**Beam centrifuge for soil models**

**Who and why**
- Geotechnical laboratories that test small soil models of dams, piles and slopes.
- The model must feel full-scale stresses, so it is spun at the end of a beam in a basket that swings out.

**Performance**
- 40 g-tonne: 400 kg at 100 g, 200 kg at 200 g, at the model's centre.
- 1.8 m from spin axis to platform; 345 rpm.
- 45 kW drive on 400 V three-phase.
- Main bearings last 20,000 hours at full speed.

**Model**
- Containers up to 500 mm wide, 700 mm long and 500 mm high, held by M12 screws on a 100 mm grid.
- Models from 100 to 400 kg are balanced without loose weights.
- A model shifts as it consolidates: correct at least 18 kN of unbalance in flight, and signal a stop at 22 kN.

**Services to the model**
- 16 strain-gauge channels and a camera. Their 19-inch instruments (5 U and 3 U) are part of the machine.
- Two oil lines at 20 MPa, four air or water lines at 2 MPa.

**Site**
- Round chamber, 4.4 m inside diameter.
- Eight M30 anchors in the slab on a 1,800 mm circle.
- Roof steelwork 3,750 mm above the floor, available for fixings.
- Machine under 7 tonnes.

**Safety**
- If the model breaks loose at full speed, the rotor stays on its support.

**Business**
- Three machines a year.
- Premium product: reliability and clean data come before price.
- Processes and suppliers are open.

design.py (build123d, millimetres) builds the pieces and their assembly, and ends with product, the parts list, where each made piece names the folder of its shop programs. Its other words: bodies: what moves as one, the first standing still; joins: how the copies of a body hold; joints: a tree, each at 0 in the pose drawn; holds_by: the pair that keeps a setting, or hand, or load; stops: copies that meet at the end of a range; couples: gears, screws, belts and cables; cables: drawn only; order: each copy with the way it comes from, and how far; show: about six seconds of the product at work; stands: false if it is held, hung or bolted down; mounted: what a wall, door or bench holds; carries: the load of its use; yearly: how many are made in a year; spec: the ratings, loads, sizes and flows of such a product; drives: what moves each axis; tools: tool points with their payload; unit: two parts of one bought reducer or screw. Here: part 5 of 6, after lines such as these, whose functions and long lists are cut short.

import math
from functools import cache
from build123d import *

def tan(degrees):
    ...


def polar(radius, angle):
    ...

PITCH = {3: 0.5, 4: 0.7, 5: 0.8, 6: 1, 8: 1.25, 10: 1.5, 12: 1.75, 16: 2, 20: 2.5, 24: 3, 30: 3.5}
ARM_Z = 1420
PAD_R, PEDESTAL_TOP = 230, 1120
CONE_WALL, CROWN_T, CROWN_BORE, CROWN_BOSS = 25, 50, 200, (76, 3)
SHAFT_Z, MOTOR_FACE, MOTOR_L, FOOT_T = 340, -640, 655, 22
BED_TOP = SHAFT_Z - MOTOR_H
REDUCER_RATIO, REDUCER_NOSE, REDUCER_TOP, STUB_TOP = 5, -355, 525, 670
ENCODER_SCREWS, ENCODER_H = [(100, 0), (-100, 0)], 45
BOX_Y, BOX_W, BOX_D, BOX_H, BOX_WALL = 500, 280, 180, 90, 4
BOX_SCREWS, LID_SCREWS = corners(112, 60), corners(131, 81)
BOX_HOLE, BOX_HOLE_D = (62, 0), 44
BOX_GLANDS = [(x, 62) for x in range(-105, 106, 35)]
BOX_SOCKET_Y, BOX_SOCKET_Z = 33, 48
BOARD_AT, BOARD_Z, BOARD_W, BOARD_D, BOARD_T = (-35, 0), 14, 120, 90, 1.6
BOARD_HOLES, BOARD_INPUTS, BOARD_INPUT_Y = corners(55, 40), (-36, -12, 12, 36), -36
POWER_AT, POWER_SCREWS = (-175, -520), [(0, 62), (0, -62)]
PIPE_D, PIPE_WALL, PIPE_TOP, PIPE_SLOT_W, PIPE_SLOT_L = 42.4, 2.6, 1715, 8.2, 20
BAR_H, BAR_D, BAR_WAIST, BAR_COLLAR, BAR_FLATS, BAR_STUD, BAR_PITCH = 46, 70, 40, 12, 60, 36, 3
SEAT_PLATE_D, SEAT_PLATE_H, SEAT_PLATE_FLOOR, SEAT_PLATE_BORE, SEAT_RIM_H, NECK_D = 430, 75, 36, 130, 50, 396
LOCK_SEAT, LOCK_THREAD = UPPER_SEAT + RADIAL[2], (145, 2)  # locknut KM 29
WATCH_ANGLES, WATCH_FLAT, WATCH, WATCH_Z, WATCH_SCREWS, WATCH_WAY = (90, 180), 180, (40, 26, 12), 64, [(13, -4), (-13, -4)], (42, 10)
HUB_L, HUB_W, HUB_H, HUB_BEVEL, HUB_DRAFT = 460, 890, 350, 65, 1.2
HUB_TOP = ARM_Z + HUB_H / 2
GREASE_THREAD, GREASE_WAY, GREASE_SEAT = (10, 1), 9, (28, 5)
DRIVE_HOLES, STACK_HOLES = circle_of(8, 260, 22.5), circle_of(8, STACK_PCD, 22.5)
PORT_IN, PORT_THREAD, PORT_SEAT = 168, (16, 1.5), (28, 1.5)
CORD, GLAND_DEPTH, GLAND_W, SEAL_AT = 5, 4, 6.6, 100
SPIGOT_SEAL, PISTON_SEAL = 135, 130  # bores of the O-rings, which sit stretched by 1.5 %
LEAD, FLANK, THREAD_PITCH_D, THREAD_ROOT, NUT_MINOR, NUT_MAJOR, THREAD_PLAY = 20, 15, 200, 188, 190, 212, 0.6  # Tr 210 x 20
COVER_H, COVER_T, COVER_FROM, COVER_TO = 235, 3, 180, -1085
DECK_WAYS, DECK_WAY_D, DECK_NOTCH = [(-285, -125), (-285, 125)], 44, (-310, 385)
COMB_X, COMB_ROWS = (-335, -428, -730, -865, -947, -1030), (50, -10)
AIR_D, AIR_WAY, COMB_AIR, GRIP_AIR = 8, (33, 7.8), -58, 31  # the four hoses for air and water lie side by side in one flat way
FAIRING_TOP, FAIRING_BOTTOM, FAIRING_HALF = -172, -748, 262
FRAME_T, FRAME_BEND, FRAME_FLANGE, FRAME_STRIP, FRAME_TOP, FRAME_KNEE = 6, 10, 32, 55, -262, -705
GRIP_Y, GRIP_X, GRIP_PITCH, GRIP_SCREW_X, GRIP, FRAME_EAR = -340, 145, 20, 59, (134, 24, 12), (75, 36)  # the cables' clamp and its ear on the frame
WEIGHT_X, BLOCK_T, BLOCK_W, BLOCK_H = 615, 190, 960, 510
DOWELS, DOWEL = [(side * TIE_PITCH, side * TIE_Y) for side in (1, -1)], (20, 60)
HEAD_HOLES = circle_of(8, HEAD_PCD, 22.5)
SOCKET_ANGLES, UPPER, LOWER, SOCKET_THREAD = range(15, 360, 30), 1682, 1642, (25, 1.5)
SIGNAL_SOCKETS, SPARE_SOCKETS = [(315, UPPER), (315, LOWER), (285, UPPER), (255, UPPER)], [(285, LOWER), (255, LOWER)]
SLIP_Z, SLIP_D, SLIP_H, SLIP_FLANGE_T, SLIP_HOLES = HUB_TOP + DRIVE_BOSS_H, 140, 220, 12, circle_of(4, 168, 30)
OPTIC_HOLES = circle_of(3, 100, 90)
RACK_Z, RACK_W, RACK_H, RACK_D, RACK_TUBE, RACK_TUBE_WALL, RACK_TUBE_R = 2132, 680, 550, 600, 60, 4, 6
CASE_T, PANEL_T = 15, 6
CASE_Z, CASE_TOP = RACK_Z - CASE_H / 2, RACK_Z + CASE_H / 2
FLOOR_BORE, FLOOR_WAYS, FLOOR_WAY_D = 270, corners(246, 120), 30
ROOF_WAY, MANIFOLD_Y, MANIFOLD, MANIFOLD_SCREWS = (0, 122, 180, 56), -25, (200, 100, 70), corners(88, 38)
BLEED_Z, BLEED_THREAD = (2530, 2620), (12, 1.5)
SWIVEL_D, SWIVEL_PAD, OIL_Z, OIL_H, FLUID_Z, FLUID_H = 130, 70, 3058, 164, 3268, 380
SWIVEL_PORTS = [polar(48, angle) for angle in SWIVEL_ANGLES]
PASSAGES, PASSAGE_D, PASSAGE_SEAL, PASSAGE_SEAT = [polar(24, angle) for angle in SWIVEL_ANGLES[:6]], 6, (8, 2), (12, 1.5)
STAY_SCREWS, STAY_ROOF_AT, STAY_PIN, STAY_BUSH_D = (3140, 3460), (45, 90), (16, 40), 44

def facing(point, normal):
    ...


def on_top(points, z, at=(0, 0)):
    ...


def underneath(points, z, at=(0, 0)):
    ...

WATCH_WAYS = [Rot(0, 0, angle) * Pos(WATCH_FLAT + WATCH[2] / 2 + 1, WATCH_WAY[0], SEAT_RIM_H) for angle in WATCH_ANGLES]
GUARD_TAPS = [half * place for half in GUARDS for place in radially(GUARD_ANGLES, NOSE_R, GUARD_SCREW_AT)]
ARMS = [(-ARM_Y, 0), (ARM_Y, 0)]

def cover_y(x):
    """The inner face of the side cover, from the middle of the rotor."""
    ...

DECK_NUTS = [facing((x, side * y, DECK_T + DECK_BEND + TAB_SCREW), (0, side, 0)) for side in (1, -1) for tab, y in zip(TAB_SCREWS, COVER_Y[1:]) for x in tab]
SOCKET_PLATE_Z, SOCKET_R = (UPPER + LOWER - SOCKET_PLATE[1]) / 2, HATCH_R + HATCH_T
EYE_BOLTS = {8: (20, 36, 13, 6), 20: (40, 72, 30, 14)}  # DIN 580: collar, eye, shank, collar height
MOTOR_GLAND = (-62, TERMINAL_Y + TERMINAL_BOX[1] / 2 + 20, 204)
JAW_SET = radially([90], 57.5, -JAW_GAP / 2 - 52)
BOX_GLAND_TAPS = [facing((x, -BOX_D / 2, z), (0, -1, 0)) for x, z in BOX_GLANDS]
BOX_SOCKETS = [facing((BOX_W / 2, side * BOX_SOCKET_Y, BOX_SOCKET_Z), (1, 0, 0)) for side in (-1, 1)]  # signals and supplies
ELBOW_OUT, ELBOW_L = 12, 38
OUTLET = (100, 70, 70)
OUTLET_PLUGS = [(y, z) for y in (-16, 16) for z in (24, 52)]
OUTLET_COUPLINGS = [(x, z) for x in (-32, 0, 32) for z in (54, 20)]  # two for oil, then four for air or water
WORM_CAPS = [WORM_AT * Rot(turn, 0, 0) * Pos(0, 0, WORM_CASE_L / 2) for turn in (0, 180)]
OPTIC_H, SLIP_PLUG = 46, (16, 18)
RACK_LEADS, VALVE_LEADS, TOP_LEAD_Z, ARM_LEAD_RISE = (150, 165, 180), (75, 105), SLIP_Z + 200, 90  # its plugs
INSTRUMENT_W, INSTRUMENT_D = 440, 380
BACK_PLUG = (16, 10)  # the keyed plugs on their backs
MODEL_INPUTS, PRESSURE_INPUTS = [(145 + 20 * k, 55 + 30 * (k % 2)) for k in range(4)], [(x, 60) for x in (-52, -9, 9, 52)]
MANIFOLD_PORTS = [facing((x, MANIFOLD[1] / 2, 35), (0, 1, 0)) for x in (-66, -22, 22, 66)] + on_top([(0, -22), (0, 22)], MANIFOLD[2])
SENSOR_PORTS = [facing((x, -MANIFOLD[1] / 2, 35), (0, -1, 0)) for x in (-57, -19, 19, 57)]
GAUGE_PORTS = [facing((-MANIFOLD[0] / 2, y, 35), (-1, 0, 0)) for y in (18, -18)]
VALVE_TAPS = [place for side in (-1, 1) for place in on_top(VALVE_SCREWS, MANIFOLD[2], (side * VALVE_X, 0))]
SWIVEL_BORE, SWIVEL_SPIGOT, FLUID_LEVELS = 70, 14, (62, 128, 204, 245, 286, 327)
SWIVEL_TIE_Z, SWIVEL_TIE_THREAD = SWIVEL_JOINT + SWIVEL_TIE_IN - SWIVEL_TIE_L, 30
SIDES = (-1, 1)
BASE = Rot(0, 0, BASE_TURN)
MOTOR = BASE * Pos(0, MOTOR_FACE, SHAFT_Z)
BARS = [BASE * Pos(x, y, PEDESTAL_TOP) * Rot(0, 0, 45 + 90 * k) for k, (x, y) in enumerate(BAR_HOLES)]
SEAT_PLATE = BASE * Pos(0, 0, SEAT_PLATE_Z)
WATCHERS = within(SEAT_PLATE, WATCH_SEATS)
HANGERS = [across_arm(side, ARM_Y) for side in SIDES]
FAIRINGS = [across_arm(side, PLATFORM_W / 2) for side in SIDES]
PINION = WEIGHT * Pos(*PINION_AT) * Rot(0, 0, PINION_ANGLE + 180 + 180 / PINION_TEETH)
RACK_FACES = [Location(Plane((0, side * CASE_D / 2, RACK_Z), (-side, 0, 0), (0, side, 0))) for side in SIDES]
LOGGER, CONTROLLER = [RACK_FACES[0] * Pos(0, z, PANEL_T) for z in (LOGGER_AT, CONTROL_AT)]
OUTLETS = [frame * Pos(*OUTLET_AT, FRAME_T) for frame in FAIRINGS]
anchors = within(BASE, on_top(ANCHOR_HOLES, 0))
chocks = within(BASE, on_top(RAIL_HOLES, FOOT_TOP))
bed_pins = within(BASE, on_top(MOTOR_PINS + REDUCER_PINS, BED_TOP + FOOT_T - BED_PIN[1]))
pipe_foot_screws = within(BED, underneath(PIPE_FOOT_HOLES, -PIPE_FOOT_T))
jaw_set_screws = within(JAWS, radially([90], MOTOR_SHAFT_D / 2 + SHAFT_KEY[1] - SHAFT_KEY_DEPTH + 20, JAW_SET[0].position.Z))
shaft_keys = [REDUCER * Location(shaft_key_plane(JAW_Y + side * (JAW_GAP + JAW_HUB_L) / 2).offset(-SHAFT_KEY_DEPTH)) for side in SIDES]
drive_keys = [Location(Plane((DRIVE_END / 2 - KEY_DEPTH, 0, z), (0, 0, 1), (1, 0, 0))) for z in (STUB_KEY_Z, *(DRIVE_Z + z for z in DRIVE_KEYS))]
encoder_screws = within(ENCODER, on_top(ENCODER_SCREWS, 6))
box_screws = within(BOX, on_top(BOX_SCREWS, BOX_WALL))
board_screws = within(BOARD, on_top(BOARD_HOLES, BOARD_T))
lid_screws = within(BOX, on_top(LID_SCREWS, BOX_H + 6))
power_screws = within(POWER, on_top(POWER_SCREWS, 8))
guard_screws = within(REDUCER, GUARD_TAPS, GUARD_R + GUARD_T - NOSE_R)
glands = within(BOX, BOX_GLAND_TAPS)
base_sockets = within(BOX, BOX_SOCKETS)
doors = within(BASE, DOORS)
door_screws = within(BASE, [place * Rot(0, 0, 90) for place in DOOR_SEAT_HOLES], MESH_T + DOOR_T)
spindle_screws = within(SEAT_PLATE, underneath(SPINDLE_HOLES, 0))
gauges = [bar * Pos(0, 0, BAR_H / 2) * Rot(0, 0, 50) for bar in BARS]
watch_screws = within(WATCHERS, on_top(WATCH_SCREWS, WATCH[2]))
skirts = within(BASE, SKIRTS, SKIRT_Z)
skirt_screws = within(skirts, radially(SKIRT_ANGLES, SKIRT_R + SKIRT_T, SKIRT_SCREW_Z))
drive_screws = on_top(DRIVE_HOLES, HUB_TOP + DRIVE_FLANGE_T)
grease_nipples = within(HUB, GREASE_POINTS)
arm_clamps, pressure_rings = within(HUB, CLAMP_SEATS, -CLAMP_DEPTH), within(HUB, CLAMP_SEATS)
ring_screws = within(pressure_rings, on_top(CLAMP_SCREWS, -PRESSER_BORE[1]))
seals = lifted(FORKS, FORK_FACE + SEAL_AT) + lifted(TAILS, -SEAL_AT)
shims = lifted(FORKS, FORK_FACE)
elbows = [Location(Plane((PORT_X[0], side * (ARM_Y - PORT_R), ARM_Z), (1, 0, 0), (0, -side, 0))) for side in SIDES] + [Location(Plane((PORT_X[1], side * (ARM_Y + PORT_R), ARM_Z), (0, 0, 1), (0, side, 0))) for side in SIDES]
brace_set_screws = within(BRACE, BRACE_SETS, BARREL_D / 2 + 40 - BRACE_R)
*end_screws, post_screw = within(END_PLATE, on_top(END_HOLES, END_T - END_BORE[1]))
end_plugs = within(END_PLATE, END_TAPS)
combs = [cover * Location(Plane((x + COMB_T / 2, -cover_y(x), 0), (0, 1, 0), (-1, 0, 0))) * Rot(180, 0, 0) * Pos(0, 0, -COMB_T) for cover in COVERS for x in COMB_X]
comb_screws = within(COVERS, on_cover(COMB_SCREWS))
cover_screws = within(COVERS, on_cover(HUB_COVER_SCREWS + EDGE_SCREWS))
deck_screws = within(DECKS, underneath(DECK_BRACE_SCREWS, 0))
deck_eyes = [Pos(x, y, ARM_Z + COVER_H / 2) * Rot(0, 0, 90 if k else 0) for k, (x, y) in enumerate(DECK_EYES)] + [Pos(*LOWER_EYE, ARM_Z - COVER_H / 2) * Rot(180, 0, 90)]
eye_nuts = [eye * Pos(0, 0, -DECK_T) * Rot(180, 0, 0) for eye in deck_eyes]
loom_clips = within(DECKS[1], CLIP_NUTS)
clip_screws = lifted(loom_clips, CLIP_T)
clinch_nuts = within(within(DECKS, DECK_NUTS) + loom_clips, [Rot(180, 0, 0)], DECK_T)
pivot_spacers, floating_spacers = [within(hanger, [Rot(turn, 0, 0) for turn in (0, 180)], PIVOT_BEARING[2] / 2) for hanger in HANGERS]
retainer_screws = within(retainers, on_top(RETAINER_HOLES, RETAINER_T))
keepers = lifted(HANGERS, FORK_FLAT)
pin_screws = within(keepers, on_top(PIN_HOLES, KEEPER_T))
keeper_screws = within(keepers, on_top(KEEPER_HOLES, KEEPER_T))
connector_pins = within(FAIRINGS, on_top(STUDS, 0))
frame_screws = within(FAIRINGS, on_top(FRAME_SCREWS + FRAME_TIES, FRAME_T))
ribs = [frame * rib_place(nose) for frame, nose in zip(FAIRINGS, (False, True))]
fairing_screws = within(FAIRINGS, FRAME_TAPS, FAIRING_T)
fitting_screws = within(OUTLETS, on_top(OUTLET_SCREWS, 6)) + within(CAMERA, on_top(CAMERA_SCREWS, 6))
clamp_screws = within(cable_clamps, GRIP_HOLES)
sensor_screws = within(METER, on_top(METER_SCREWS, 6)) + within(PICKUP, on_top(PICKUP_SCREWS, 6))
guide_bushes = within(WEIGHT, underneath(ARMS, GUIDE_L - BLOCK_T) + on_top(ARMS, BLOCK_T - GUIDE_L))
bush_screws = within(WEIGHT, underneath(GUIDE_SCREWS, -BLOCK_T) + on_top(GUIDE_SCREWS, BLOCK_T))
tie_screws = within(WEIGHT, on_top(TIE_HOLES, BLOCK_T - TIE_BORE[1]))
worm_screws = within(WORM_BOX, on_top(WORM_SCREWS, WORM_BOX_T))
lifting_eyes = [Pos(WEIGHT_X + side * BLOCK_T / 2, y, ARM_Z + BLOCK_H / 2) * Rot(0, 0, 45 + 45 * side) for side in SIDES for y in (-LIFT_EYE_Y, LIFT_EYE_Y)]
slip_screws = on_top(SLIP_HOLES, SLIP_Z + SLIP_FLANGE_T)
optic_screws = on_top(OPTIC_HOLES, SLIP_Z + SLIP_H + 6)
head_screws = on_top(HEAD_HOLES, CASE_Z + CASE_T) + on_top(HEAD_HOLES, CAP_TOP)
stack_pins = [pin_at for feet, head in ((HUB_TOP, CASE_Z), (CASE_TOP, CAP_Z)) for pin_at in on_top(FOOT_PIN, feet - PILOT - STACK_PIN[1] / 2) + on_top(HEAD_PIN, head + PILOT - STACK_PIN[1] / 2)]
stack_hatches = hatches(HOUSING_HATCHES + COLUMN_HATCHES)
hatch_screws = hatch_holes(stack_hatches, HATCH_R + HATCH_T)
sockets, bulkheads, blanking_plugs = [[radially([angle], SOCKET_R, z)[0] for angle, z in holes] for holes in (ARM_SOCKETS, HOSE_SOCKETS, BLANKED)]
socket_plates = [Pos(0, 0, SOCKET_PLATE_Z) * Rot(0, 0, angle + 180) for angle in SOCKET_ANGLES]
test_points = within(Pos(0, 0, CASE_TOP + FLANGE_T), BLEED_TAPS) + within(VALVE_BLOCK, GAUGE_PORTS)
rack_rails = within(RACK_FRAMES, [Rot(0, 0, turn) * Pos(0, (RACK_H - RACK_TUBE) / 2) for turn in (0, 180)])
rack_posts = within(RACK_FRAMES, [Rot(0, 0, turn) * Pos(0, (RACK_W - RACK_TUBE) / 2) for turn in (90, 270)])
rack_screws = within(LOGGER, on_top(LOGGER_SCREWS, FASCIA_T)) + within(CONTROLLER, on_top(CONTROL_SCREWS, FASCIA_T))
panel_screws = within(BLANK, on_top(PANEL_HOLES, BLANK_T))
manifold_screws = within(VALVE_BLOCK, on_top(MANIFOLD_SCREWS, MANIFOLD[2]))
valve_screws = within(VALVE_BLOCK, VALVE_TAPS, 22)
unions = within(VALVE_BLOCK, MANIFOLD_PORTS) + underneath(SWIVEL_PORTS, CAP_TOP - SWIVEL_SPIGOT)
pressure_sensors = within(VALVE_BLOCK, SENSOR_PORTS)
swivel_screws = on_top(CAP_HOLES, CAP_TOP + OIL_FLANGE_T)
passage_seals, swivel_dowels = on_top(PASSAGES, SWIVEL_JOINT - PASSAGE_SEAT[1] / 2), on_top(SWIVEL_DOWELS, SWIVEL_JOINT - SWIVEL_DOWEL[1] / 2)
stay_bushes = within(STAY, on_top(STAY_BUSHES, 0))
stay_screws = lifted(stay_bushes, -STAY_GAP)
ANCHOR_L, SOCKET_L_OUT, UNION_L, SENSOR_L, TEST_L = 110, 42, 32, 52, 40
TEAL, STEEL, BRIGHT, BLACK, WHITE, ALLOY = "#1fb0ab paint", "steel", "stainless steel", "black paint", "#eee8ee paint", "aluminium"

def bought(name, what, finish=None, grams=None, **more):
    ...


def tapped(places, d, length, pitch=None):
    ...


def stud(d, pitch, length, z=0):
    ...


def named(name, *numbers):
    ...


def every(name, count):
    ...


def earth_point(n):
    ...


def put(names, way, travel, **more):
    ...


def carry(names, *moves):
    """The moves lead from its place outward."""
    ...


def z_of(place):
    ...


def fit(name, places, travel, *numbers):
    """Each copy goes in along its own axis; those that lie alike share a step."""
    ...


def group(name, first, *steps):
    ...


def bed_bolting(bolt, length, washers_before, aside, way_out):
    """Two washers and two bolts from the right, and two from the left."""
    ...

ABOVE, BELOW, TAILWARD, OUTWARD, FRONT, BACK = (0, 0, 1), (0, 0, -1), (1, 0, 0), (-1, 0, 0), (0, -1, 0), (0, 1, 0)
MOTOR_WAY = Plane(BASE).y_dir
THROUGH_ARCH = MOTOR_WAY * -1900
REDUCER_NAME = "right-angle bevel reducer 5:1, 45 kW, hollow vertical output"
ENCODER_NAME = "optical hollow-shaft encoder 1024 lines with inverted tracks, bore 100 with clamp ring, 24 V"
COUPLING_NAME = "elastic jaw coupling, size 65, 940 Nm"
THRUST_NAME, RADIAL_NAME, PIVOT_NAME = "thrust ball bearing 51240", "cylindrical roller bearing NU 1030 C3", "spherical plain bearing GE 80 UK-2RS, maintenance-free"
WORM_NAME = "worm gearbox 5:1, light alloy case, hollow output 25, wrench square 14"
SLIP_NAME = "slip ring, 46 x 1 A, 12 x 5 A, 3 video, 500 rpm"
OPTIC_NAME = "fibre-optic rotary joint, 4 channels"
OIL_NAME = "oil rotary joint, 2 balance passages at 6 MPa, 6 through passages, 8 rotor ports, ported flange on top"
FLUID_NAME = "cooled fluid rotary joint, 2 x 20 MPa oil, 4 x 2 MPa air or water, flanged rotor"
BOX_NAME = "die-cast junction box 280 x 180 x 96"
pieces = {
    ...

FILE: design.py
    **bought("Coupling hub", COUPLING_NAME, "cast iron", 4600, threads=tapped(JAW_SET, 10, 23)),
    **bought("Coupling spider", COUPLING_NAME, "#d8701e rubber", 250, material="TPU"),
    **bought("Pipe pad", "rubber washer 36 x 42 x 4", "black rubber", 2, material="rubber NBR"),
    **bought("Pipe pin", "coiled spring pin ISO 8750 8 x 20", "blackened steel", 5),
    **bought("Shaft key", "parallel key DIN 6885 A 18 x 11 x 63", STEEL, 92),
    **bought("Drive key", "parallel key DIN 6885 A 22 x 14 x 70", STEEL, 158),
    **bought("Pinion key", "parallel key DIN 6885 A 8 x 7 x 45", STEEL, 19),
    **bought("Reducer", REDUCER_NAME, "#16706c paint", 195000, threads=tapped(on_top(ENCODER_SCREWS, REDUCER_TOP - SHAFT_Z) + GUARD_TAPS, 6, 14)),
    **bought("Reducer input", REDUCER_NAME, STEEL, 8000),
    **bought("Reducer output", REDUCER_NAME, STEEL, 44000),
    **bought("Encoder", ENCODER_NAME, "black plastic", 1600),
    **bought("Encoder disc", ENCODER_NAME, ALLOY, 600),
    **bought("Rotor sensor", "inductive proximity sensor 40 x 26 x 12, range 4, 24 V, with two opposed outputs", "black plastic", 40),
    **bought("Shaft coupling", "gear coupling 5 kNm, bores 85", "blackened steel", 16500),
    **bought("Junction box", BOX_NAME, "grey paint", 1600, threads=tapped(on_top(LID_SCREWS, BOX_H), 5, 14) + tapped(on_top(BOARD_HOLES, BOARD_Z, BOARD_AT), 3, 9) + tapped(BOX_GLAND_TAPS, 12, BOX_WALL, 1.5) + tapped(BOX_SOCKETS, 40, BOX_WALL, 1.5)),
    **bought("Junction lid", "lid for the " + BOX_NAME, "grey paint", 700),
    **bought("Cable gland", "GLAND M12"),
    **bought("Base socket", "circular connector, 72 poles, 3 coaxial and 4 fibres, keyed, M40", ALLOY, 180, threads=stud(40, 1.5, 8)),
    **bought("Supply socket", "circular connector, 12 poles 250 V 10 A, keyed, M40", ALLOY, 180, threads=stud(40, 1.5, 8)),
    **bought("Power socket", "power connector 4 x 125 A 690 V, keyed, in its housing", "grey paint", 1400),
    **bought("Earth lug", "crimp ring terminal M6, 16 mm2, tinned copper", "nickel", 8),
    **bought("Earth washer", "toothed lock washer DIN 6797 A 6.4", "zinc steel", 0.4),
    **bought("Strain gauge", "strain gauge full bridge 350 ohm, encapsulated", "#c9903a plastic", 2),
    **bought("Thrust bearing seat", THRUST_NAME, STEEL, 4000),
    **bought("Thrust bearing race", THRUST_NAME, STEEL, 8000),
    **bought("Roller bearing inner", RADIAL_NAME, STEEL, 1350),
    **bought("Roller bearing outer", RADIAL_NAME, STEEL, 3500),
    **bought("Locknut", "bearing locknut KM 29", STEEL, 1800, threads=tapped([Pos(0, 0, 24)], LOCK_THREAD[0], 24, LOCK_THREAD[1])),
    **bought("Main seal", "shaft seal DIN 3760 290 x 330 x 20", "black rubber", 600, material="rubber NBR"),
    **bought("Grease nipple", "grease nipple DIN 71412 A, M10 x 1", "zinc steel", 7, threads=stud(*GREASE_THREAD, 5.5)),
    **bought("Arm clamp", "conical ring locking element, slit, clamp set 200 x 224 x 38", STEEL, 2200),
    **bought("Arm shim", "laminated steel shim ring 160.5 x 190, peeled to about 3", STEEL, 190),
    **bought("Seal", f"ORING {SPIGOT_SEAL}x{CORD}", material="rubber NBR 90"),
    **bought("Piston seal", f"ORING {PISTON_SEAL}x{CORD}", material="rubber NBR 90"),
    **bought("Back-up ring", "spiral PTFE back-up ring ISO 3601-4, 132 x 140 x 1.5", "white plastic", 5.5, material="PTFE", flexible=True),
    **bought("Guide band", "PTFE guide tape 25 x 2.5, cut to length", "#6b4a2e plastic", 80, material="PTFE"),
    **bought("Elbow", "hydraulic banjo fitting for M16 x 1.5, with bonded seals, 160 bar", "zinc steel", 85),
    **bought("Banjo bolt", "hollow banjo bolt M16 x 1.5", "zinc steel", 70, threads=stud(*PORT_THREAD, 16, 2 - 2 * ELBOW_OUT)),
    **bought("Accelerometer", "DC accelerometer 250 g, 24 V", ALLOY, 70),
    **bought("Vibration pickup", "vibration transmitter 4-20 mA, 24 V", BRIGHT, 400),
    **bought("Cable eye", "eye bolt DIN 580 M8", "brass", 60, threads=stud(8, PITCH[8], EYE_BOLTS[8][2])),
    **bought("Loom clip", "rubber-lined steel P-clip for a cable of 13, band 15 wide", "zinc steel", 10),
    **bought("Lifting eye", "eye bolt DIN 580 M20", "zinc steel", 450, threads=stud(20, PITCH[20], EYE_BOLTS[20][2])),
    **bought("Pivot bearing ball", PIVOT_NAME, STEEL, 1200),
    **bought("Pivot bearing race", PIVOT_NAME, STEEL, 1100),
    **bought("Fairing screw", "ISO7380 M8x10", WHITE),
    **bought("Hatch screw", "ISO7380 M6x10", TEAL),
    **bought("Bush washer", "wide washer M8 ISO 7093", TEAL, 6),
    **bought("Basket outlet", "connector box with five keyed plugs", "#a08872 paint", 700),
    **bought("Fluid outlet", "six-way quick coupling block, 2 x 25 MPa oil, 4 x 5 MPa air or water", ALLOY, 1200),
    **bought("Camera", "miniature video camera 12 V 2 W", BLACK, 200),
    **bought("Idler bush", "sintered bronze bush 40 x 50 x 50", "bronze", 250),
    **bought("Pinion bush", "sintered bronze bush 25 x 32 x 30", "bronze", 65),
    **bought("Worm gearbox", WORM_NAME, TEAL, 2000),
    **bought("Worm cap", WORM_NAME, STEEL, 210),
    **bought("Wheel cover", WORM_NAME, "blackened steel", 240),
    **bought("Worm wheel", WORM_NAME, "bronze", 900),
    **bought("Worm", WORM_NAME, BRIGHT, 400),
    **bought("Slip ring", SLIP_NAME, ALLOY, 6000, threads=tapped(on_top(OPTIC_HOLES, SLIP_H), 5, 12)),
    **bought("Slip ring core", SLIP_NAME, "brass", 4000),
    **bought("Optical joint", OPTIC_NAME, BRIGHT, 700),
    **bought("Optical joint core", OPTIC_NAME, BRIGHT, 130),
    **bought("Arm socket", "circular connector with keyed plug, 19 poles, M25", "nickel", 90, threads=stud(*SOCKET_THREAD, 8)),
    **bought("Bulkhead union", "hydraulic bulkhead union M25 x 1.5, 315 bar", "zinc steel", 160, threads=stud(*SOCKET_THREAD, 8)),
    **bought("Blanking plug", "hexagon blanking plug M25 x 1.5", "nickel", 50, threads=stud(*SOCKET_THREAD, 8)),
    **bought("Grommet", "rubber grommet 30 x 15, bore 20", "black rubber", 12, material="rubber"),
    **bought("Stay bush", "soft rubber grommet 44 x 12, bore 16", "black rubber", 32, material="rubber NBR"),
    **bought("Stay screw", "shoulder screw ISO 7379 16 x 40, M12", "blackened steel", 110, threads=stud(12, PITCH[12], 18)),
    **bought("Data logger", "19 inch data acquisition unit, 16 bridge channels and 4 current loops, 5 U, 230 V 100 W", "#dcc8c8 paint", 16000),
    **bought("Camera controller", "19 inch camera controller, 3 U, 230 V 30 W", "#e8dcea paint", 6000),
    **bought("Manifold", "two-station NG6 bar manifold, 315 bar", "blackened steel", 10000, threads=tapped(MANIFOLD_PORTS, PORT_THREAD[0], 12, PORT_THREAD[1]) + tapped(SENSOR_PORTS + GAUGE_PORTS, BLEED_THREAD[0], 12, BLEED_THREAD[1]) + tapped(VALVE_TAPS, 5, 12)),
    **bought("Balance valve", "proportional directional valve NG6, 24 V 1.5 A", "#28508c paint", 2200),
    **bought("Hose union", "hydraulic union M16 x 1.5, 315 bar", "zinc steel", 60, threads=stud(*PORT_THREAD, 8)),
    **bought("Pressure sensor", "pressure transmitter 100 bar, 4-20 mA, 24 V", BRIGHT, 90, threads=stud(*BLEED_THREAD, 8)),
    **bought("Test point", "hydraulic test point M12 x 1.5", "zinc steel", 60, threads=stud(*BLEED_THREAD, 8)),
    **bought("Oil joint", OIL_NAME, BRIGHT, 12000, threads=tapped([facing((0, SWIVEL_PAD, z - OIL_Z), BACK) for z in STAY_SCREWS[:1]], 12, 21)),
    **bought("Oil joint shaft", OIL_NAME, BRIGHT, 14000, threads=tapped(underneath(SWIVEL_PORTS, -SWIVEL_SPIGOT), PORT_THREAD[0], 12, PORT_THREAD[1])),
    **bought("Fluid joint", FLUID_NAME, BRIGHT, 30000, threads=tapped([facing((0, SWIVEL_PAD, z - FLUID_Z), BACK) for z in STAY_SCREWS[1:]], 12, 21)),
    **bought("Fluid joint shaft", FLUID_NAME, BRIGHT, 11000, threads=tapped(underneath([(0, 0)], 0), 16, SWIVEL_TIE_THREAD)),
    **bought("Passage seal", "ORING {}x{}".format(*PASSAGE_SEAL), material="rubber NBR 90"),
    **{name: {"bought": size} for size, names in {
        "ISO4762 M3x8": ["Board screw"], "ISO4762 M4x20": ["Rotor sensor screw"], "ISO4762 M5x16": ["Lid screw", "Optical joint screw"], "ISO4762 M5x30": ["Valve screw"],
        "ISO4762 M6x10": ["Earth screw"], "ISO4762 M6x12": ["Box screw", "Outlet screw", "Guard screw"], "ISO4762 M6x16": ["Encoder screw", "Power socket screw", "Sensor screw"], "ISO4762 M6x30": ["Cable clamp screw"],
        "ISO4762 M8x25": ["Pipe foot screw", "Slip ring screw"], "ISO4762 M8x35": ["Oil joint screw"], "ISO4762 M8x80": ["Gearbox screw", "Manifold screw"],
        "ISO4762 M10x25": ["Pin screw", "Keeper screw", "Frame screw"], "ISO4762 M10x30": ["Flange screw"],
        "ISO4762 M12x20": ["End plate plug"], "ISO4762 M12x30": ["Column screw"], "ISO4762 M12x35": ["Housing screw", "Ring screw"], "ISO4762 M12x40": ["Drive flange screw"],
        "ISO4762 M16x180": ["Connector screw"], "ISO4762 M16x240": ["Joint tie screw"], "ISO4762 M20x55": ["End plate screw"], "ISO4762 M20x70": ["Post screw"], "ISO4762 M20x160": ["Tie screw"],
        "ISO7380 M6x12": ["Cover screw", "Rack screw", "Clip screw"], "ISO7380 M6x16": ["Comb screw", "Retainer screw"], "ISO7380 M6x20": ["Panel screw"], "ISO7380 M8x16": ["Deck screw", "Bush screw"],
        "ISO4017 M10x12": ["Skirt screw"], "ISO4017 M16x45": ["Motor bolt"], "ISO4017 M16x80": ["Bed bolt"], "ISO4017 M16x110": ["Rail screw"], "ISO4017 M24x40": ["Stop bolt"],
        "ISO4026 M10x20": ["Coupling set screw"], "ISO4026 M12x40": ["Brace set screw"],
        "ISO7089 M16": ["Bed washer"], "ISO4032 M8": ["Eye nut"], "CLINCH M6": ["Clinch nut"], "ISO2338 8x16": ["Joint dowel"], "ISO2338 20x60": ["Block dowel"],
    }.items() for name in names},
}

bodies = {
    "frame": ["Floor ring-1", "Pedestal-1"],
    "rotor": [f"{name}-1" for name in (
        "Hub", "Reducer output", "Encoder disc", "Shaft coupling", "Drive shaft", "Drive flange", "Thrust bearing race", "Main seal", "Stop bolt", "Cross brace", "Accelerometer", "Vibration pickup", "End plate", "Stop post", "Post screw",
        "Slip ring", "Optical joint", "Ring housing", "Rack floor", "Rack roof", "Data logger", "Camera controller", "Blank panel", "Manifold", "Column", "Column cap", "Oil joint shaft", "Fluid joint shaft", "Joint tie screw")]
    + [copy for name, count in (
        ("Drive key", drive_keys), ("Drive flange screw", drive_screws), ("Roller bearing outer", 2), ("Arm clamp", arm_clamps), ("Arm barrel", 2), ("Arm fork", 2), ("Arm tail", 2), ("Arm shim", shims), ("Seal", seals), ("Elbow", elbows),
        ("Banjo bolt", elbows), ("Pressure ring", pressure_rings), ("Ring screw", ring_screws), ("Grease nipple", grease_nipples), ("Stack pin", stack_pins), ("Hatch", stack_hatches), ("Hatch screw", hatch_screws),
        ("Brace set screw", brace_set_screws), ("Sensor screw", sensor_screws), ("End plate screw", end_screws), ("End plate plug", end_plugs), ("Side cover", 2), ("Deck", 2), ("Cable comb", combs),
        ("Comb screw", comb_screws), ("Cover screw", cover_screws), ("Deck screw", deck_screws), ("Cable eye", deck_eyes), ("Eye nut", eye_nuts), ("Clinch nut", clinch_nuts), ("Loom clip", loom_clips), ("Clip screw", clip_screws),
        ("Pivot pin", 2), ("Pivot spacer", pivot_spacers), ("Floating spacer", floating_spacers), ("Keeper", 2), ("Pin screw", pin_screws),
        ("Keeper screw", keeper_screws), ("Pivot bearing ball", 2), ("Slip ring screw", slip_screws), ("Optical joint screw", optic_screws), ("Foot flange", 2), ("Head flange", 2), ("Housing screw", STACK_HOLES),
        ("Column screw", STACK_HOLES), ("Flange screw", head_screws), ("Arm socket", sockets), ("Bulkhead union", bulkheads), ("Rack side", 2), ("Rack face", 2), ("Rack rail", rack_rails), ("Rack post", rack_posts),
        ("Grommet", FLOOR_WAYS), ("Rack screw", rack_screws), ("Panel screw", panel_screws), ("Manifold screw", manifold_screws), ("Balance valve", 2), ("Valve screw", valve_screws), ("Hose union", unions), ("Pressure sensor", pressure_sensors),
        ("Socket plate", socket_plates), ("Blanking plug", blanking_plugs), ("Passage seal", passage_seals), ("Joint dowel", swivel_dowels),
        ("Test point", test_points), ("Oil joint screw", swivel_screws)) for copy in every(name, count)] + earth_point(2),
    "motor shaft": ["Motor rotor-1", "Coupling spider-1", "Reducer input-1", *every("Coupling hub", 2), *every("Shaft key", 2), *every("Coupling set screw", 2)],
    "basket": ["Platform-1", "Tail fairing-1", "Nose fairing-1", "Tail skin-1", "Nose skin-1", "Tail rib-1", "Nose rib-1", "Basket outlet-1", "Fluid outlet-1", "Camera-1", *every("Hanger", 2), *every("Pivot bearing race", 2), *every("Connector pin", connector_pins),
               *every("Race retainer", 2), *every("Retainer screw", retainer_screws), "Cable clamp-1", "Hose clamp-1", *every("Cable clamp screw", clamp_screws), *earth_point(3),
               *every("Connector screw", connector_pins), *every("Fairing frame", 2), *every("Frame screw", frame_screws), *every("Fairing screw", fairing_screws), *every("Outlet screw", fitting_screws)],
    "counterweight": ["Inner block-1", "Outer block-1", "Idler axle-1", "Worm gearbox-1", "Wheel cover-1", *every("Worm cap", WORM_CAPS), *every("Guide bush", guide_bushes), *every("Block dowel", DOWELS), *every("Tie screw", tie_screws),
                      *every("Lifting eye", lifting_eyes), *every("Pinion bush", 2), *every("Gearbox screw", worm_screws), *every("Bush washer", bush_screws), *every("Bush screw", bush_screws)],
    "worm": ["Worm-1"],
    "pinion": ["Pinion-1", "Pinion key-1", "Worm wheel-1"],
    "near nut": ["Geared nut-1"],
    "idler": ["Idler-1", "Idler bush-1"],
    "far nut": ["Geared nut-2"],
    "near piston": ["Balance piston-1", "Piston seal-1", *named("Back-up ring", 1, 2), *named("Guide band", 1, 2)],
    "far piston": ["Balance piston-2", "Piston seal-2", *named("Back-up ring", 3, 4), *named("Guide band", 3, 4)],
}

# Fillet welds (MAG) on the rolled shells, the rack, and under the floor ring before it is set in the slab
welds = [("Ring housing-1", "Foot flange-1"), ("Ring housing-1", "Head flange-1"), ("Column-1", "Foot flange-2"), ("Column-1", "Head flange-2")]
welds += [(plate, side) for plate in ("Rack floor-1", "Rack roof-1") for side in (*every("Rack side", 2), *every("Rack face", 2))]
welds += [(f"Rack rail-{2 * k + a}", f"Rack post-{2 * k + b}") for k in (0, 1) for a in (1, 2) for b in (1, 2)]
welds += [(f"Rack rail-{2 * k + n}", plate) for k in (0, 1) for n, plate in ((1, "Rack roof-1"), (2, "Rack floor-1"))]
welds += [(copy, "Floor ring-1") for copy in every("Anchor stud", anchors)]
welds += [(f"{end} {a}-1", f"{end} {b}-1") for end in ("Tail", "Nose") for a, b in (("skin", "fairing"), ("rib", "skin"), ("rib", "fairing"))]  # TIG, dressed outside
welds += [(f"Door mesh-{n}", f"Door-{n}") for n in (1, 2)]  # spot welds
presses = [("Thrust bearing seat-1", "Spindle-1"), ("Main seal-1", "Hub-1"), ("Idler bush-1", "Idler-1")]
presses += [(copy, "Bed plate-1") for copy in every("Bed pin", bed_pins)] + list(zip(every("Stack pin", stack_pins), ("Hub-1", "Head flange-1", "Rack roof-1", "Head flange-2")))
presses += [("Optical joint core-1", "Slip ring core-1")]
presses += [pair for n in (1, 2) for pair in ((f"Roller bearing inner-{n}", "Spindle-1"), (f"Roller bearing outer-{n}", "Hub-1"), (f"Pivot bearing race-{n}", f"Hanger-{n}"), (f"Guide bush-{n}", "Inner block-1"),
                                              (f"Guide bush-{n + 2}", "Outer block-1"), (f"Block dowel-{n}", "Inner block-1"))]
presses += [("Pinion bush-1", "Inner block-1"), ("Pinion bush-2", "Outer block-1"), ("Pipe pin-1", "Pipe foot-1")]
presses += [(f"{name}-{n}", other) for name, other in (("Pivot spacer", "Pivot bearing ball-1"), ("Floating spacer", "Pivot bearing ball-2"), ("Joint dowel", "Oil joint shaft-1")) for n in (1, 2)]
presses += [(copy, "Deck-1" if k < len(DECK_NUTS) else "Deck-2") for k, copy in enumerate(every("Clinch nut", clinch_nuts))]
joins = ([[*pair, "weld"] for pair in welds] + [[*pair, "press"] for pair in presses]
         + [[f"Arm clamp-{n}", other, "clamp"] for n in range(1, 5) for other in ("Hub-1", f"Arm barrel-{2 - n % 2}")]
         + [["Encoder disc-1", "Reducer output-1", "clamp"]]
         + [[f"Strain gauge-{n}", f"Gauged bar-{n}", "glue"] for n in range(1, 5)]
         + [[copy, "Rack floor-1", "snap"] for copy in every("Grommet", FLOOR_WAYS)] + [[copy, "Roof stay-1", "snap"] for copy in every("Stay bush", stay_bushes)])

order = [
    {"put": ["Floor ring-1"]},
    put(every("Anchor stud", anchors), ABOVE, 60),
    put("Pedestal-1", ABOVE, 150),
    put(every("Anchor washer", anchors), ABOVE, 400),
    put(every("Anchor nut", anchors), ABOVE, 400),
    carry(every("Chock", chocks), (0, 0, 40), THROUGH_ARCH),
    carry(every("Bed rail", 2), (0, 0, 60), MOTOR_WAY * -2000),
    group("bed", "Bed plate-1", put("Pipe foot-1", BELOW, 60), put("Pipe pad-1", ABOVE, 80), put("Pipe pin-1", -MOTOR_WAY, 40), *fit("Pipe foot screw", pipe_foot_screws, 60), put("Junction box-1", ABOVE, 60), *fit("Box screw", box_screws, 120),
          put("Bridge board-1", ABOVE, 120), *fit("Board screw", board_screws, 120), *fit("Cable gland", glands, 40), put(["Base socket-1", "Supply socket-1"], z_of(base_sockets[0]), 150),
          put("Junction lid-1", ABOVE, 40), *fit("Lid screw", lid_screws, 40)),
    carry("@bed", (0, 0, 50), THROUGH_ARCH),
    group("reducer", ["Reducer-1", "Reducer input-1", "Reducer output-1"], put(["Encoder-1", "Encoder disc-1"], ABOVE, 200), *fit("Encoder screw", encoder_screws, 180), *fit("Drive key", drive_keys, 250, 1),
          *fit("Shaft key", shaft_keys, 350, 2), put("Coupling hub-2", -MOTOR_WAY, 150), *fit("Coupling set screw", jaw_set_screws, 300, 2), put("Coupling spider-1", -MOTOR_WAY, 80),
          put("Coupling guard-1", -MOTOR_WAY, 250), *fit("Guard screw", guard_screws, 30, 1, 2)),
    put("@reducer", -MOTOR_WAY, 1600),
    *bed_bolting("Bed bolt", 80, 0, 20, THROUGH_ARCH),
    carry(named("Bed pin", 3, 4), (0, 0, 60), THROUGH_ARCH),
    put("Power socket-1", -MOTOR_WAY, 800),
    carry(every("Power socket screw", power_screws), (0, 0, 140), THROUGH_ARCH),
    *[carry(copy, (0, 0, 140), THROUGH_ARCH) for copy in earth_point(1)],
    group("motor", ["Motor-1", "Motor rotor-1"], *fit("Shaft key", shaft_keys, 260, 1), put("Coupling hub-1", MOTOR_WAY, 150), *fit("Coupling set screw", jaw_set_screws, 260, 1)),
    put("@motor", -MOTOR_WAY, 800),
    *bed_bolting("Motor bolt", 45, 4, 70, MOTOR_WAY * -600),
    put(named("Bed pin", 1, 2), ABOVE, 60),
    carry("Coupling guard-2", (0, 0, 235), MOTOR_WAY * -1100),
    *[carry(f"Guard screw-{n}", z_of(guard_screws[n - 1]) * 30, (0, 0, 200), THROUGH_ARCH) for n in (3, 4)],
    put("Shaft coupling-1", ABOVE, 600),
    group("spindle", "Spindle plate-1", put("Spindle-1", ABOVE, 60), *fit("Spindle screw", spindle_screws, 80), put(every("Gauged bar", BARS), BELOW, 90),
          *[put(f"Strain gauge-{n}", Plane(gauge).x_dir, 110) for n, gauge in enumerate(gauges, 1)], *fit("Rotor sensor", WATCHERS, 60), *fit("Rotor sensor screw", watch_screws, 60)),
    put("@spindle", ABOVE, 120),
    *[carry(every(name, BARS), (0, 0, -440), THROUGH_ARCH) for name in ("Bar washer", "Bar nut")],
    put(["Thrust bearing seat-1", "Thrust bearing race-1"], ABOVE, 400),
    put(["Roller bearing inner-1", "Roller bearing outer-1"], ABOVE, 350),
    put("Bearing spacer-1", ABOVE, 300),
    group("hub", "Hub-1", put("Main seal-1", BELOW, 40), *fit("Grease nipple", grease_nipples, 30), put("Stack pin-1", ABOVE, 30)),
    put("@hub", ABOVE, 400),
    put(["Roller bearing inner-2", "Roller bearing outer-2"], ABOVE, 100),
    put("Locknut-1", ABOVE, 60),
    group("drive shaft", "Drive shaft-1", *fit("Drive key", drive_keys, 40, 2, 3)),
    put("@drive shaft", ABOVE, 1000),
    put("Drive flange-1", ABOVE, 120),
    *fit("Drive flange screw", drive_screws, 100),
    # The drive is aligned to the spindle, and only then screwed down
    *[carry(named(name, n, n + 1, n + 2), (0, 0, 130), Plane(BASE).x_dir * aside, THROUGH_ARCH * 1.1) for name in ("Rail washer", "Rail screw") for n, aside in ((1, 35), (4, -35))],
    put("Standpipe-1", ABOVE, 1650),
    *[put(f"Skirt-{n}", -Plane(half).x_dir, 1100) for n, half in enumerate(skirts, 1)],
    *fit("Skirt screw", skirt_screws, 40),
    *[step for n in (1, 2) for step in (
        group(f"piston {n}", f"Balance piston-{n}", put(f"Piston seal-{n}", TAILWARD, 200),
              *[{"put": named(name, 2 * n - 1, 2 * n), "in_place": "wound"} for name in ("Back-up ring", "Guide band")]),
        group(f"barrel {n}", f"Arm barrel-{n}", put(f"@piston {n}", TAILWARD, 700), put(f"Pressure ring-{n}", TAILWARD, 560), put(f"Arm clamp-{n}", TAILWARD, 560)),
        group(f"fork {n}", f"Arm fork-{n}", put(f"Arm shim-{n}", TAILWARD, 130), put(f"Seal-{n}", TAILWARD, 40)),
        group(f"tail {n}", f"Arm tail-{n}", put(f"Seal-{n + 2}", OUTWARD, 40)))],
    group("arms", "Cross brace-1", put("@fork 1", OUTWARD, 300), put("@fork 2", OUTWARD, 300), put("@barrel 1", TAILWARD, 150), put("@barrel 2", TAILWARD, 150), *fit("Brace set screw", brace_set_screws, 60),
          put("Accelerometer-1", TAILWARD, 60), *fit("Sensor screw", sensor_screws, 60, 1, 2)),

    put("@arms", OUTWARD, 1400),
    put(named("Arm clamp", 3, 4), TAILWARD, 160),
    put(named("Pressure ring", 3, 4), TAILWARD, 160),
    put("@tail 1", TAILWARD, 150),
    put("@tail 2", TAILWARD, 150),
    *[carry([f"Ring screw-{n}" for n, at in enumerate(ring_screws, 1) if end * at.position.X > 0 and up * (at.position.Z - ARM_Z) > 0], (end * 70, 0, 0), (0, 0, up * 200)) for end in SIDES for up in SIDES],
    *fit("Elbow", elbows, 80),
    *fit("Banjo bolt", elbows, 80),
    put("Stop bolt-1", TAILWARD, 60),
    put("Vibration pickup-1", BELOW, 30),
    *fit("Sensor screw", sensor_screws, 30, 3, 4),
    group("inner block", "Inner block-1", *fit("Guide bush", guide_bushes, 80, 1, 2), *fit("Bush washer", bush_screws, 30, 1, 2, 3, 4), *fit("Bush screw", bush_screws, 30, 1, 2, 3, 4),
          put("Pinion bush-1", TAILWARD, 80), put(every("Block dowel", DOWELS), TAILWARD, 60), put("Idler axle-1", TAILWARD, 90), *fit("Lifting eye", lifting_eyes, 60, 1, 2)),
    put("@inner block", TAILWARD, 780),
    *[put(f"Geared nut-{n}", TAILWARD, 640, lead=LEAD, at=[WEIGHT_X, y, ARM_Z]) for n, (y, _) in enumerate(ARMS, 1)],
    group("idler", "Idler-1", put("Idler bush-1", TAILWARD, 70)),
    put("@idler", TAILWARD, 620),
    put("Pinion-1", TAILWARD, 620),
    group("outer block", "Outer block-1", *fit("Guide bush", guide_bushes, 80, 3, 4), *fit("Bush washer", bush_screws, 30, 5, 6, 7, 8), *fit("Bush screw", bush_screws, 30, 5, 6, 7, 8),
          put("Pinion bush-2", OUTWARD, 80), *fit("Lifting eye", lifting_eyes, 60, 3, 4)),
    put("@outer block", TAILWARD, 600),
    *fit("Tie screw", tie_screws, 600),
    put("Pinion key-1", Plane(PINION).x_dir, 20),
    put(["Worm gearbox-1", "Worm wheel-1", "Worm-1", "Wheel cover-1", *every("Worm cap", WORM_CAPS)], TAILWARD, 400),
    *fit("Gearbox screw", worm_screws, 380),
    group("end plate", "End plate-1", put("Stop post-1", OUTWARD, 40), put("Post screw-1", TAILWARD, 100), *fit("End plate plug", end_plugs, 40)),
    put("@end plate", TAILWARD, 130),
    *fit("End plate screw", end_screws, 100),
    group("lower deck", "Deck-1", *fit("Clinch nut", clinch_nuts, 20, *range(1, len(DECK_NUTS) + 1)), *fit("Cable eye", deck_eyes, 80, 4), *fit("Eye nut", eye_nuts, 40, 4)),
    carry("@lower deck", (0, 0, -90), (0, -1000, 0)),
    *fit("Deck screw", deck_screws, 30, 1, 2, 3),
    *[group(f"hanger {n}", f"Hanger-{n}", put([f"Pivot bearing race-{n}", f"Pivot bearing ball-{n}"], way, 70), put(f"Race retainer-{n}", way, 40),
            put(named("Retainer screw", *range(4 * n - 3, 4 * n + 1)), way, 40), put(f"{spacer}-1", way, 40), put(f"{spacer}-2", -Vector(way), 40))
      for n, way, spacer in ((1, FRONT, "Pivot spacer"), (2, BACK, "Floating spacer"))],
    group("basket", "Platform-1", put("@hanger 1", FRONT, 80), put("@hanger 2", BACK, 80), *fit("Connector pin", connector_pins, 130), *fit("Connector screw", connector_pins, 170),
          *fit("Fairing frame", FAIRINGS, 50), *fit("Frame screw", frame_screws, 70), *[put(copy, FRONT, 60) for copy in earth_point(3)],
          put("Basket outlet-1", FRONT, 60), put(["Fluid outlet-1", "Camera-1"], BACK, 80), *fit("Outlet screw", fitting_screws, 100)),
    put("@basket", OUTWARD, 560),
    *fit("Pivot pin", HANGERS, 260),
    *fit("Keeper", keepers, 100),
    *fit("Pin screw", pin_screws, 100),
    *fit("Keeper screw", keeper_screws, 100),
    put("Cable clamp-1", FRONT, 60),
    put("Hose clamp-1", BACK, 60),
    *fit("Cable clamp screw", clamp_screws, 60),
    *[step for end, way, rib_at in zip(("Tail", "Nose"), (FRONT, BACK), ribs) for step in (
        group(f"{end} shell", f"{end} skin-1", put(f"{end} rib-1", Plane(rib_at).y_dir, 40), put(f"{end} fairing-1", ABOVE, 600)),
        put(f"@{end} shell", way, 200))],
    *fit("Fairing screw", fairing_screws, 25),
    group("upper deck", "Deck-2", *fit("Clinch nut", clinch_nuts, 20, *range(len(DECK_NUTS) + 1, len(clinch_nuts) + 1)), *fit("Cable eye", deck_eyes, 80, 1, 2, 3), *fit("Eye nut", eye_nuts, 40, 1, 2, 3)),
    put("@upper deck", ABOVE, 120),
    *fit("Deck screw", deck_screws, 30, 4, 5, 6),
    *fit("Loom clip", loom_clips, 30),
    *fit("Clip screw", clip_screws, 30),
    *[step for n, way in ((1, FRONT), (2, BACK)) for step in (
        group(f"cover {n}", f"Side cover-{n}", put(named("Cable comb", *range(6 * n - 5, 6 * n + 1)), -Vector(way), 50), *fit("Comb screw", comb_screws, 40, *range(12 * n - 11, 12 * n + 1))),
        put(f"@cover {n}", way, 300))],
    *fit("Cover screw", cover_screws, 30),
    put(["Slip ring-1", "Slip ring core-1"], ABOVE, 100),
    *fit("Slip ring screw", slip_screws, 260),
    put(["Optical joint-1", "Optical joint core-1"], ABOVE, 40),
    *fit("Optical joint screw", optic_screws, 70),
    group("housing", "Foot flange-1", put("Ring housing-1", ABOVE, 30), put("Head flange-1", ABOVE, 30), put("Stack pin-2", ABOVE, 30)),
    put("@housing", ABOVE, 380),
    put(every("Housing screw", STACK_HOLES), ABOVE, 400),
    *[put(f"Socket plate-{n}", -Plane(plate).x_dir, 60) for n, plate in enumerate(socket_plates, 1)],
    *fit("Blanking plug", blanking_plugs, 15),
    *fit("Arm socket", sockets, 15),
    *fit("Bulkhead union", bulkheads, 15),
    group("rack", "Rack floor-1", put(every("Rack side", 2), ABOVE, 30), put("Rack roof-1", ABOVE, 30), *fit("Rack face", RACK_FACES, 30),
          put(named("Rack rail", 1, 3), ABOVE, 40), put(named("Rack rail", 2, 4), BELOW, 40), put(named("Rack post", 1, 4), OUTWARD, 90), put(named("Rack post", 2, 3), TAILWARD, 90),
          put(every("Grommet", FLOOR_WAYS), ABOVE, 30), put("Stack pin-3", ABOVE, 30)),
    put("@rack", ABOVE, 120),
    carry(every("Flange screw", HEAD_HOLES), (0, 0, 80), (0, -700, 0)),
    *[carry(copy, (0, 0, 80), (0, 300, 0)) for copy in earth_point(2)],
    put("Manifold-1", ABOVE, 90),
    *fit("Manifold screw", manifold_screws, 100),
    put(every("Balance valve", 2), ABOVE, 40),
    *fit("Valve screw", valve_screws, 100),
    *fit("Hose union", unions, 40, *range(1, 7)),
    *fit("Pressure sensor", pressure_sensors, 40),
    *fit("Test point", test_points, 40, 3, 4),
    group("column", "Foot flange-2", put("Column-1", ABOVE, 30), put("Head flange-2", ABOVE, 30), put("Stack pin-4", ABOVE, 30), *fit("Test point", test_points, 50, 1, 2)),
    put("@column", ABOVE, 200),
    put(every("Column screw", STACK_HOLES), ABOVE, 700),
    put("Column cap-1", ABOVE, 30),
    *fit("Flange screw", head_screws, 50, *range(9, 17)),
    group("rotary joints", ["Oil joint shaft-1", "Oil joint-1"], *fit("Passage seal", passage_seals, 20), *fit("Joint dowel", swivel_dowels, 20), put(["Fluid joint shaft-1", "Fluid joint-1"], ABOVE, 50),
          put("Joint tie screw-1", BELOW, 300), *fit("Hose union", unions, 40, *range(7, len(unions) + 1))),
    put("@rotary joints", ABOVE, 70),
    *fit("Oil joint screw", swivel_screws, 760),
    group("stay", "Roof stay-1", put(every("Stay bush", stay_bushes), BACK, 30)),
    put("@stay", BACK, 500),
    *fit("Stay screw", stay_screws, 150),
    put(every("Hatch", stack_hatches), BACK, 100),
    *fit("Hatch screw", hatch_screws, 30),
    put(["Data logger-1", "Camera controller-1"], FRONT, 420),
    put("Blank panel-1", BACK, 40),
    *fit("Rack screw", rack_screws, 60),
    *fit("Panel screw", panel_screws, 60),
    *[step for n, door in enumerate(doors, 1) for step in (group(f"door {n}", f"Door-{n}", put(f"Door mesh-{n}", -z_of(door), 30)), put(f"@door {n}", z_of(door), 80))],
    *fit("Door screw", door_screws, 40),
]


BEND, LOOM_D, HOSE_D, PLUG_R, RISE_R = 3.4, 13, 10, SLIP_D / 2 + SLIP_PLUG[1], {UPPER: 125, LOWER: 110}


def rounded(body, points, radius):
    """The stations of a cable that follows these corners, with a bend at each."""
    points = [Vector(p) for p in points]
    ways = [(b - a).normalized() for a, b in zip(points, points[1:])]
    stations = [(points[0], ways[0])]
    for corner, before, after in zip(points[1:], ways, ways[1:]):
        reach = max(radius * tan(before.get_angle(after) / 2), radius / 5)
        stations += [(corner - before * reach, before), (corner + after * reach, after)]
    stations.append((points[-1], ways[-1]))
    kept = [s for s, later in zip(stations, stations[1:]) if s is stations[0] or (later[0] - s[0]).length > 2] + stations[-1:]
    return [[body, [round(v, 2) for v in point], [round(v, 4) for v in way]] for point, way in kept]


def cable(d, body, points, in_basket=None, finish="black rubber"):
    """It hangs free between its last point on the body and its first in the basket."""
    return {"d": d, "finish": finish, "through": rounded(body, points, BEND * d) + (rounded("basket", in_basket, BEND * d) if in_basket else [])}


def spot(place, *point):
    return (place * Pos(*point)).position


def in_base(*points):
    return [spot(BASE, *p) for p in points]


def round_axis(radius, angle, z):
    return (*polar(radius, angle), z)


def from_socket(angle, z):
    return [round_axis(SOCKET_R + out, angle, z) for out in (SOCKET_L_OUT, 108 if z == UPPER else 92)]


def to_socket(angle, z):
    """Inside the housing, the leads of the lower row rise within those of the upper."""
    return [round_axis(r, angle, z) for r in (RISE_R[z], SOCKET_R - 8)]


def along_cover(side, socket, lane, drop, way, d=LOOM_D):
    """From a socket over the hub, down the deck's notch and through the combs."""
    start, lane_z, z = from_socket(*socket), HUB_TOP + 8, ARM_Z - side * way
    y = lambda x: side * (cover_y(x) - d / 2)
    over_hub = [(x, side * lane, lane_z) for x in (start[1][0] - 90,) if x > drop + 170] + [(drop + 110, side * lane, lane_z)] if lane else []
    steps = [(x, y(x), z) for x in (COMB_X[1] - 12, COMB_X[1] - 60, COMB_X[2] - 10, COMB_X[2] - 60, COVER_TO - 30)]
    return start + over_hub + [(drop, y(COMB_X[0]), lane_z), (drop, y(COMB_X[0]), z)] + steps


def into_basket(side, way, end, turn=None, d=LOOM_D):
    """In a loop that has the slack for the swing, down through the fairing's notch and the clamp, to a plug that points along the arm or, after a turn at that height, up."""
    frame, x, flat = FAIRINGS[side > 0], side * (GRIP_X + way), FRAME_T + d / 2
    plug = Plane(frame).to_local_coords(end)
    loop = [(x + side * (LOOP_OUT[side > 0] + way / 4), LOOP_TOP[side > 0] - down, z) for down, z in ((0, 75), (35, 70))]
    clamped = [(x, FAIRING_TOP, 60), (x, FAIRING_TOP - 30, 60), (x, GRIP_Y + 40, flat), (x, turn or GRIP_Y - 40, flat)]
    onward = [(plug.X, turn - 55, plug.Z)] if turn else [(x, plug.Y + 80, plug.Z), (x, plug.Y, plug.Z)]
    return [spot(frame, *point) for point in loop + clamped + onward] + [end]


def back_plug(unit, at):
    return spot(unit, *at, -INSTRUMENT_D - BACK_PLUG[1])


def to_rack(points, unit, at):
    """On up through the rack's floor, under the instruments, and to a plug on the back of one."""
    end, low, behind = back_plug(unit, at), CASE_Z + CASE_T + 17, 150
    return points + [(*points[-1][:2], low), (end.X, behind, low), (end.X, behind, end.Z), end]


def balance_hose(union, side, inner):
    """From the manifold down behind the instruments and through the rack's floor to an arm."""
    start, x, y = spot(unions[union], 0, 0, UNION_L), FLOOR_WAYS[0][0] * (-1 if inner else 1), side * FLOOR_WAYS[0][1]
    level, end = RACK_Z + 50 + 30 * side, spot(elbows[(side > 0) + (0 if inner else 2)], ELBOW_L, 0, ELBOW_OUT)
    in_rack = [start, (start.X, ROOF_WAY[1], start.Z), (start.X, ROOF_WAY[1], level)] + [(x, ROOF_WAY[1], level)] * (side < 0) + [(x, y, level), (x, y, CASE_Z - 120)]
    if inner:
        way = (DECK_WAYS[0][0] - 6, side * DECK_WAYS[1][1])
        return in_rack + [(way[0] - 16, way[1], UPPER + 20), (*way, HUB_TOP), (*way, ARM_Z), (end.X + 80, end.Y, ARM_Z), end]
    return in_rack + [(215, side * 330, UPPER + 40), (end.X, side * (HUB_W / 2 + 7), HUB_TOP), (end.X, end.Y, end.Z + 36), end]


def service_hose(union, slot, socket):
    """From the oil joint down the back of the roof's slot and through the rack's floor to a bulkhead."""
    angle, z = socket
    in_floor = [round_axis(RISE_R[z], 0.75 * angle, level) for level in (CASE_Z + 50, TOP_LEAD_Z - 30)]
    behind = [(slot, ROOF_WAY[1] + 17, level) for level in (CASE_TOP + 280, RACK_Z)]
    return [spot(union, 0, 0, out) for out in (UNION_L, 150)] + behind + in_floor + [round_axis(RISE_R[z], angle, z + 65)] + to_socket(*socket)


def to_logger(start, at):
    """From a pressure sensor over the valves and down the roof's slot."""
    end, over = back_plug(LOGGER, at), CASE_TOP + 215
    return [start, start - Vector(0, 20), (start.X, start.Y - 20, over), (end.X, ROOF_WAY[1], over), (end.X, ROOF_WAY[1], end.Z), end]


def to_slip_ring(start, rise):
    """From a valve's solenoid down the roof's slot and through the rack."""
    y = ROOF_WAY[1] - 20
    return [start, start + Vector(0, 0, rise), (start.X, y, start.Z + rise), (start.X, y, TOP_LEAD_Z), round_axis(PLUG_R, math.degrees(math.atan2(y, start.X)), TOP_LEAD_Z)]


def from_slip_ring(angle, z=TOP_LEAD_Z, row=UPPER):
    return [round_axis(r, angle, z) for r in (PLUG_R, RISE_R[row])]


def to_box(points, below, gland, *onward):
    """From between the bars down through the crown, along the cone and in at a gland of the junction box."""
    x, y, _ = Plane(BASE).to_local_coords(points[-1])
    level, at = PEDESTAL_TOP - CROWN_T - below, BOX_GLANDS[gland][0]
    return points + in_base((x, y, level), (x, 150, level), (at, 330, 920 - below), (at, 330, GLAND_Z), *onward)


def to_board(gland):
    terminal = (BOARD_AT[0] + BOARD_INPUTS[gland], BOX_Y + BOARD_INPUT_Y)
    return (BOX_GLANDS[gland][0], BOX_FRONT + 22, GLAND_Z), (*terminal, GLAND_Z), (*terminal, BOARD_TOP)


def to_base_socket(gland):
    y = SIGNAL_Y + 6.5 * (4.5 - gland)
    return (BOX_GLANDS[gland][0], y, GLAND_Z), (SOCKET_BACK, y, GLAND_Z)


def up_standpipe(y, z, hole, level, pipe, top=PIPE_TOP):
    """From the back of a socket through the box's floor, under the bed, and up the pipe."""
    hole = (BOX_HOLE[0] + hole[0], BOX_Y + hole[1])
    return in_base((SOCKET_BACK, y, z), (*hole, z), (*hole, level), (*pipe, level), (*pipe, top))


def test_hose(inner, outer):
    start, end = spot(inner, 0, 0, TEST_L), spot(outer, 0, 0, -8)
    return [start, (start.X - 20, start.Y, start.Z), (start.X - 20, start.Y, end.Z - 80), (end.X + 28, 0, end.Z - 35), (end.X + 28, 0, end.Z), end]


LOOP_OUT, LOOP_TOP = (45, 85), (-55, -30)  # near and far side: from here to the covers is about as far in flight as at rest
GLAND_Z, BOX_FRONT, BOARD_TOP = BED_TOP + BOX_GLANDS[0][1], BOX_Y - BOX_D / 2, BED_TOP + BOARD_Z + BOARD_T
SOCKET_BACK, SIGNAL_Y, SUPPLY_Y, SOCKET_LEVEL = BOX_W / 2 - 8, BOX_Y - BOX_SOCKET_Y, BOX_Y + BOX_SOCKET_Y, BED_TOP + BOX_SOCKET_Z
AIR_LANES = [(k - 1.5) * AIR_WAY[0] / 4 for k in range(4)]
EARTH = "#8fb52a plastic"
EYE_Z, DECK_TOP = ARM_Z + COVER_H / 2 + EYE_BOLTS[8][1] / 2 + 1, ARM_Z + COVER_H / 2
plugs = [spot(OUTLETS[0], -OUTLET[0] / 2 - 30, y, z) for y, z in OUTLET_PLUGS[::-1]]
couplings = [spot(OUTLETS[1], x, 55, z) for x, z in OUTLET_COUPLINGS]
gauge_leads = [[spot(bar, x, y, BAR_COLLAR + 4) for x, y in ((0, BAR_WAIST / 2 + 2), (-30, BAR_WAIST / 2 + 2), (-87, 0))] for bar in BARS]
watch_leads = [[spot(sensor, WATCH[0] / 2, 0, WATCH[2] / 2), *[spot(SEAT_PLATE * way, *point) for point in ((0, 0, WATCH_Z - SEAT_RIM_H), (0, 0, -SEAT_RIM_H - 38), (-100, -WATCH_WAY[0], -SEAT_RIM_H - 38))]]
               for sensor, way in zip(WATCHERS, WATCH_WAYS)]

# Rails, from the cabinets in the next room, which hold the fuses:
#   400 V three-phase, 80 A rated and 120 A peak, fused 125 A: variable speed drive with braking chopper > Power socket > 4 x 35 mm2 > Motor. There is no brake.
#   230 V, fused 4 A, with a 30 mA residual current breaker: Supply socket > its own loom in the standpipe > two power contacts of the Slip ring > Data logger (100 W) and Camera controller (30 W).
#   Earth: Power socket > Motor, and > Earth lug on the bed; Supply socket > two power contacts > Earth lug in the rack, and by a core of each loom > Basket outlet > Earth lug in the basket.
#   24 V, 1.5 A a solenoid, from the balancing controller: Supply socket > four power contacts and two returns > the two Balance valves.
#   24 V, fused 4 A, for the model's actuators: Supply socket > the last two power contacts > one loom > Basket outlet.
#   24 V, 1 A: Base socket > Encoder, both Rotor sensors and Bridge board, which feeds the four Strain gauges with 5 V and amplifies them.
#   12 V, 0.2 A: Camera controller > Arm socket > Camera. The video comes back in the same loom, and leaves by a video channel of the Slip ring.
# Signals:
#   The model's 16 bridges: Basket outlet > four looms of 16 cores, screens and earth > Arm sockets > Data logger. They cross no brush.
#   The Data logger also feeds and reads the four Pressure sensors. Its data leave by the Optical joint.
#   The 46 signal contacts, in a screened loom to the Base socket: 3 for the Accelerometer, 2 for the Vibration pickup, 9 in the actuators' loom, 16 to each of two spare Arm sockets.
# Fluids: the Oil joint's two passages > Manifold; the Fluid joint's six > flange > Oil joint shaft > six Bulkhead unions > Fluid outlet.
#   The spin adds to a liquid's pressure on its way out, so the Fluid outlet and its hoses are rated 25 MPa for oil and 5 MPa for air or water.
# Stop: the desk's stop button, overspeed, over-g at the Accelerometer, 22 kN of unbalance or a broken lead at the Bridge board and
# the chamber's gate each open the drive's safety chain; it brakes the rotor, and its contactor then cuts the motor.
# The Accelerometer is 780 mm from the axis and the model 1,550: it trips at 105.5 g, which is 210 g at the model, just above the 206 g of full speed. Over 200 kg the limit falls
# with the mass that is entered at the desk, to 52.8 g for 400 kg, so that the model never presses with more than 42 g-tonne.
# Speed has two channels, each with its own lead and fuse: the Encoder at the reducer, and the Rotor sensors at the hub itself. Either trips on overspeed.
# A safe speed monitor takes it as a fault, and stops the drive, if they disagree, if a signal and its inverse are alike, or if neither sensor faces steel.
# The gate's bolt is shut by a spring, and so stays shut when the mains fail. It is drawn only when the contactor is open and both channels
# have shown standstill for 30 s; after a fault, only when a run-down timer of 45 minutes has also run out.
cables = [
    cable(28, "frame", [spot(MOTOR, *MOTOR_GLAND)] + in_base((MOTOR_GLAND[0], MOTOR_FACE - 70, SHAFT_Z + MOTOR_GLAND[2]), (*POWER_AT, SHAFT_Z + MOTOR_GLAND[2]), (*POWER_AT, BED_TOP + 110))),
    cable(6, "frame", in_base((0, 104, REDUCER_TOP + 26), (0, 200, REDUCER_TOP + 26), (BOX_GLANDS[4][0], 330, REDUCER_TOP + 26), (BOX_GLANDS[4][0], 330, GLAND_Z), *to_base_socket(4))),
    *[cable(4, "frame", to_box(gauge_leads[bar], below, gland, *to_board(gland))) for gland, (bar, below) in enumerate(((1, 15), (2, 30), (0, 15), (3, 30)))],
    *[cable(4, "frame", to_box(lead, below, gland, *to_base_socket(gland))) for lead, below, gland in zip(watch_leads, (45, 60), (6, 5))],
    cable(6, "frame", in_base((BOARD_AT[0], BOX_Y - BOARD_INPUT_Y, BOARD_TOP), (BOARD_AT[0], BOX_Y - BOARD_INPUT_Y, GLAND_Z), (90, SIGNAL_Y + 10, GLAND_Z), (SOCKET_BACK, SIGNAL_Y + 10, GLAND_Z))),
    cable(16, "frame", up_standpipe(SIGNAL_Y, SOCKET_LEVEL, (-2, -11), 42, (-8.5, -4))),
    cable(14, "frame", up_standpipe(SUPPLY_Y, SOCKET_LEVEL, (-2, 11), 18, (8, -4))),
    cable(4, "frame", up_standpipe(SIGNAL_Y + 14, SOCKET_LEVEL - 8, (16, 0), 64, (3, 6), SLIP_Z + SLIP_H - 15), finish="orange plastic"),
    # Sockets, slip ring and optical joint to the instruments
    *[cable(8, "rotor", to_rack(to_socket(*socket)[::-1], LOGGER, at)) for socket, at in zip(SIGNAL_SOCKETS, MODEL_INPUTS[::-1])],
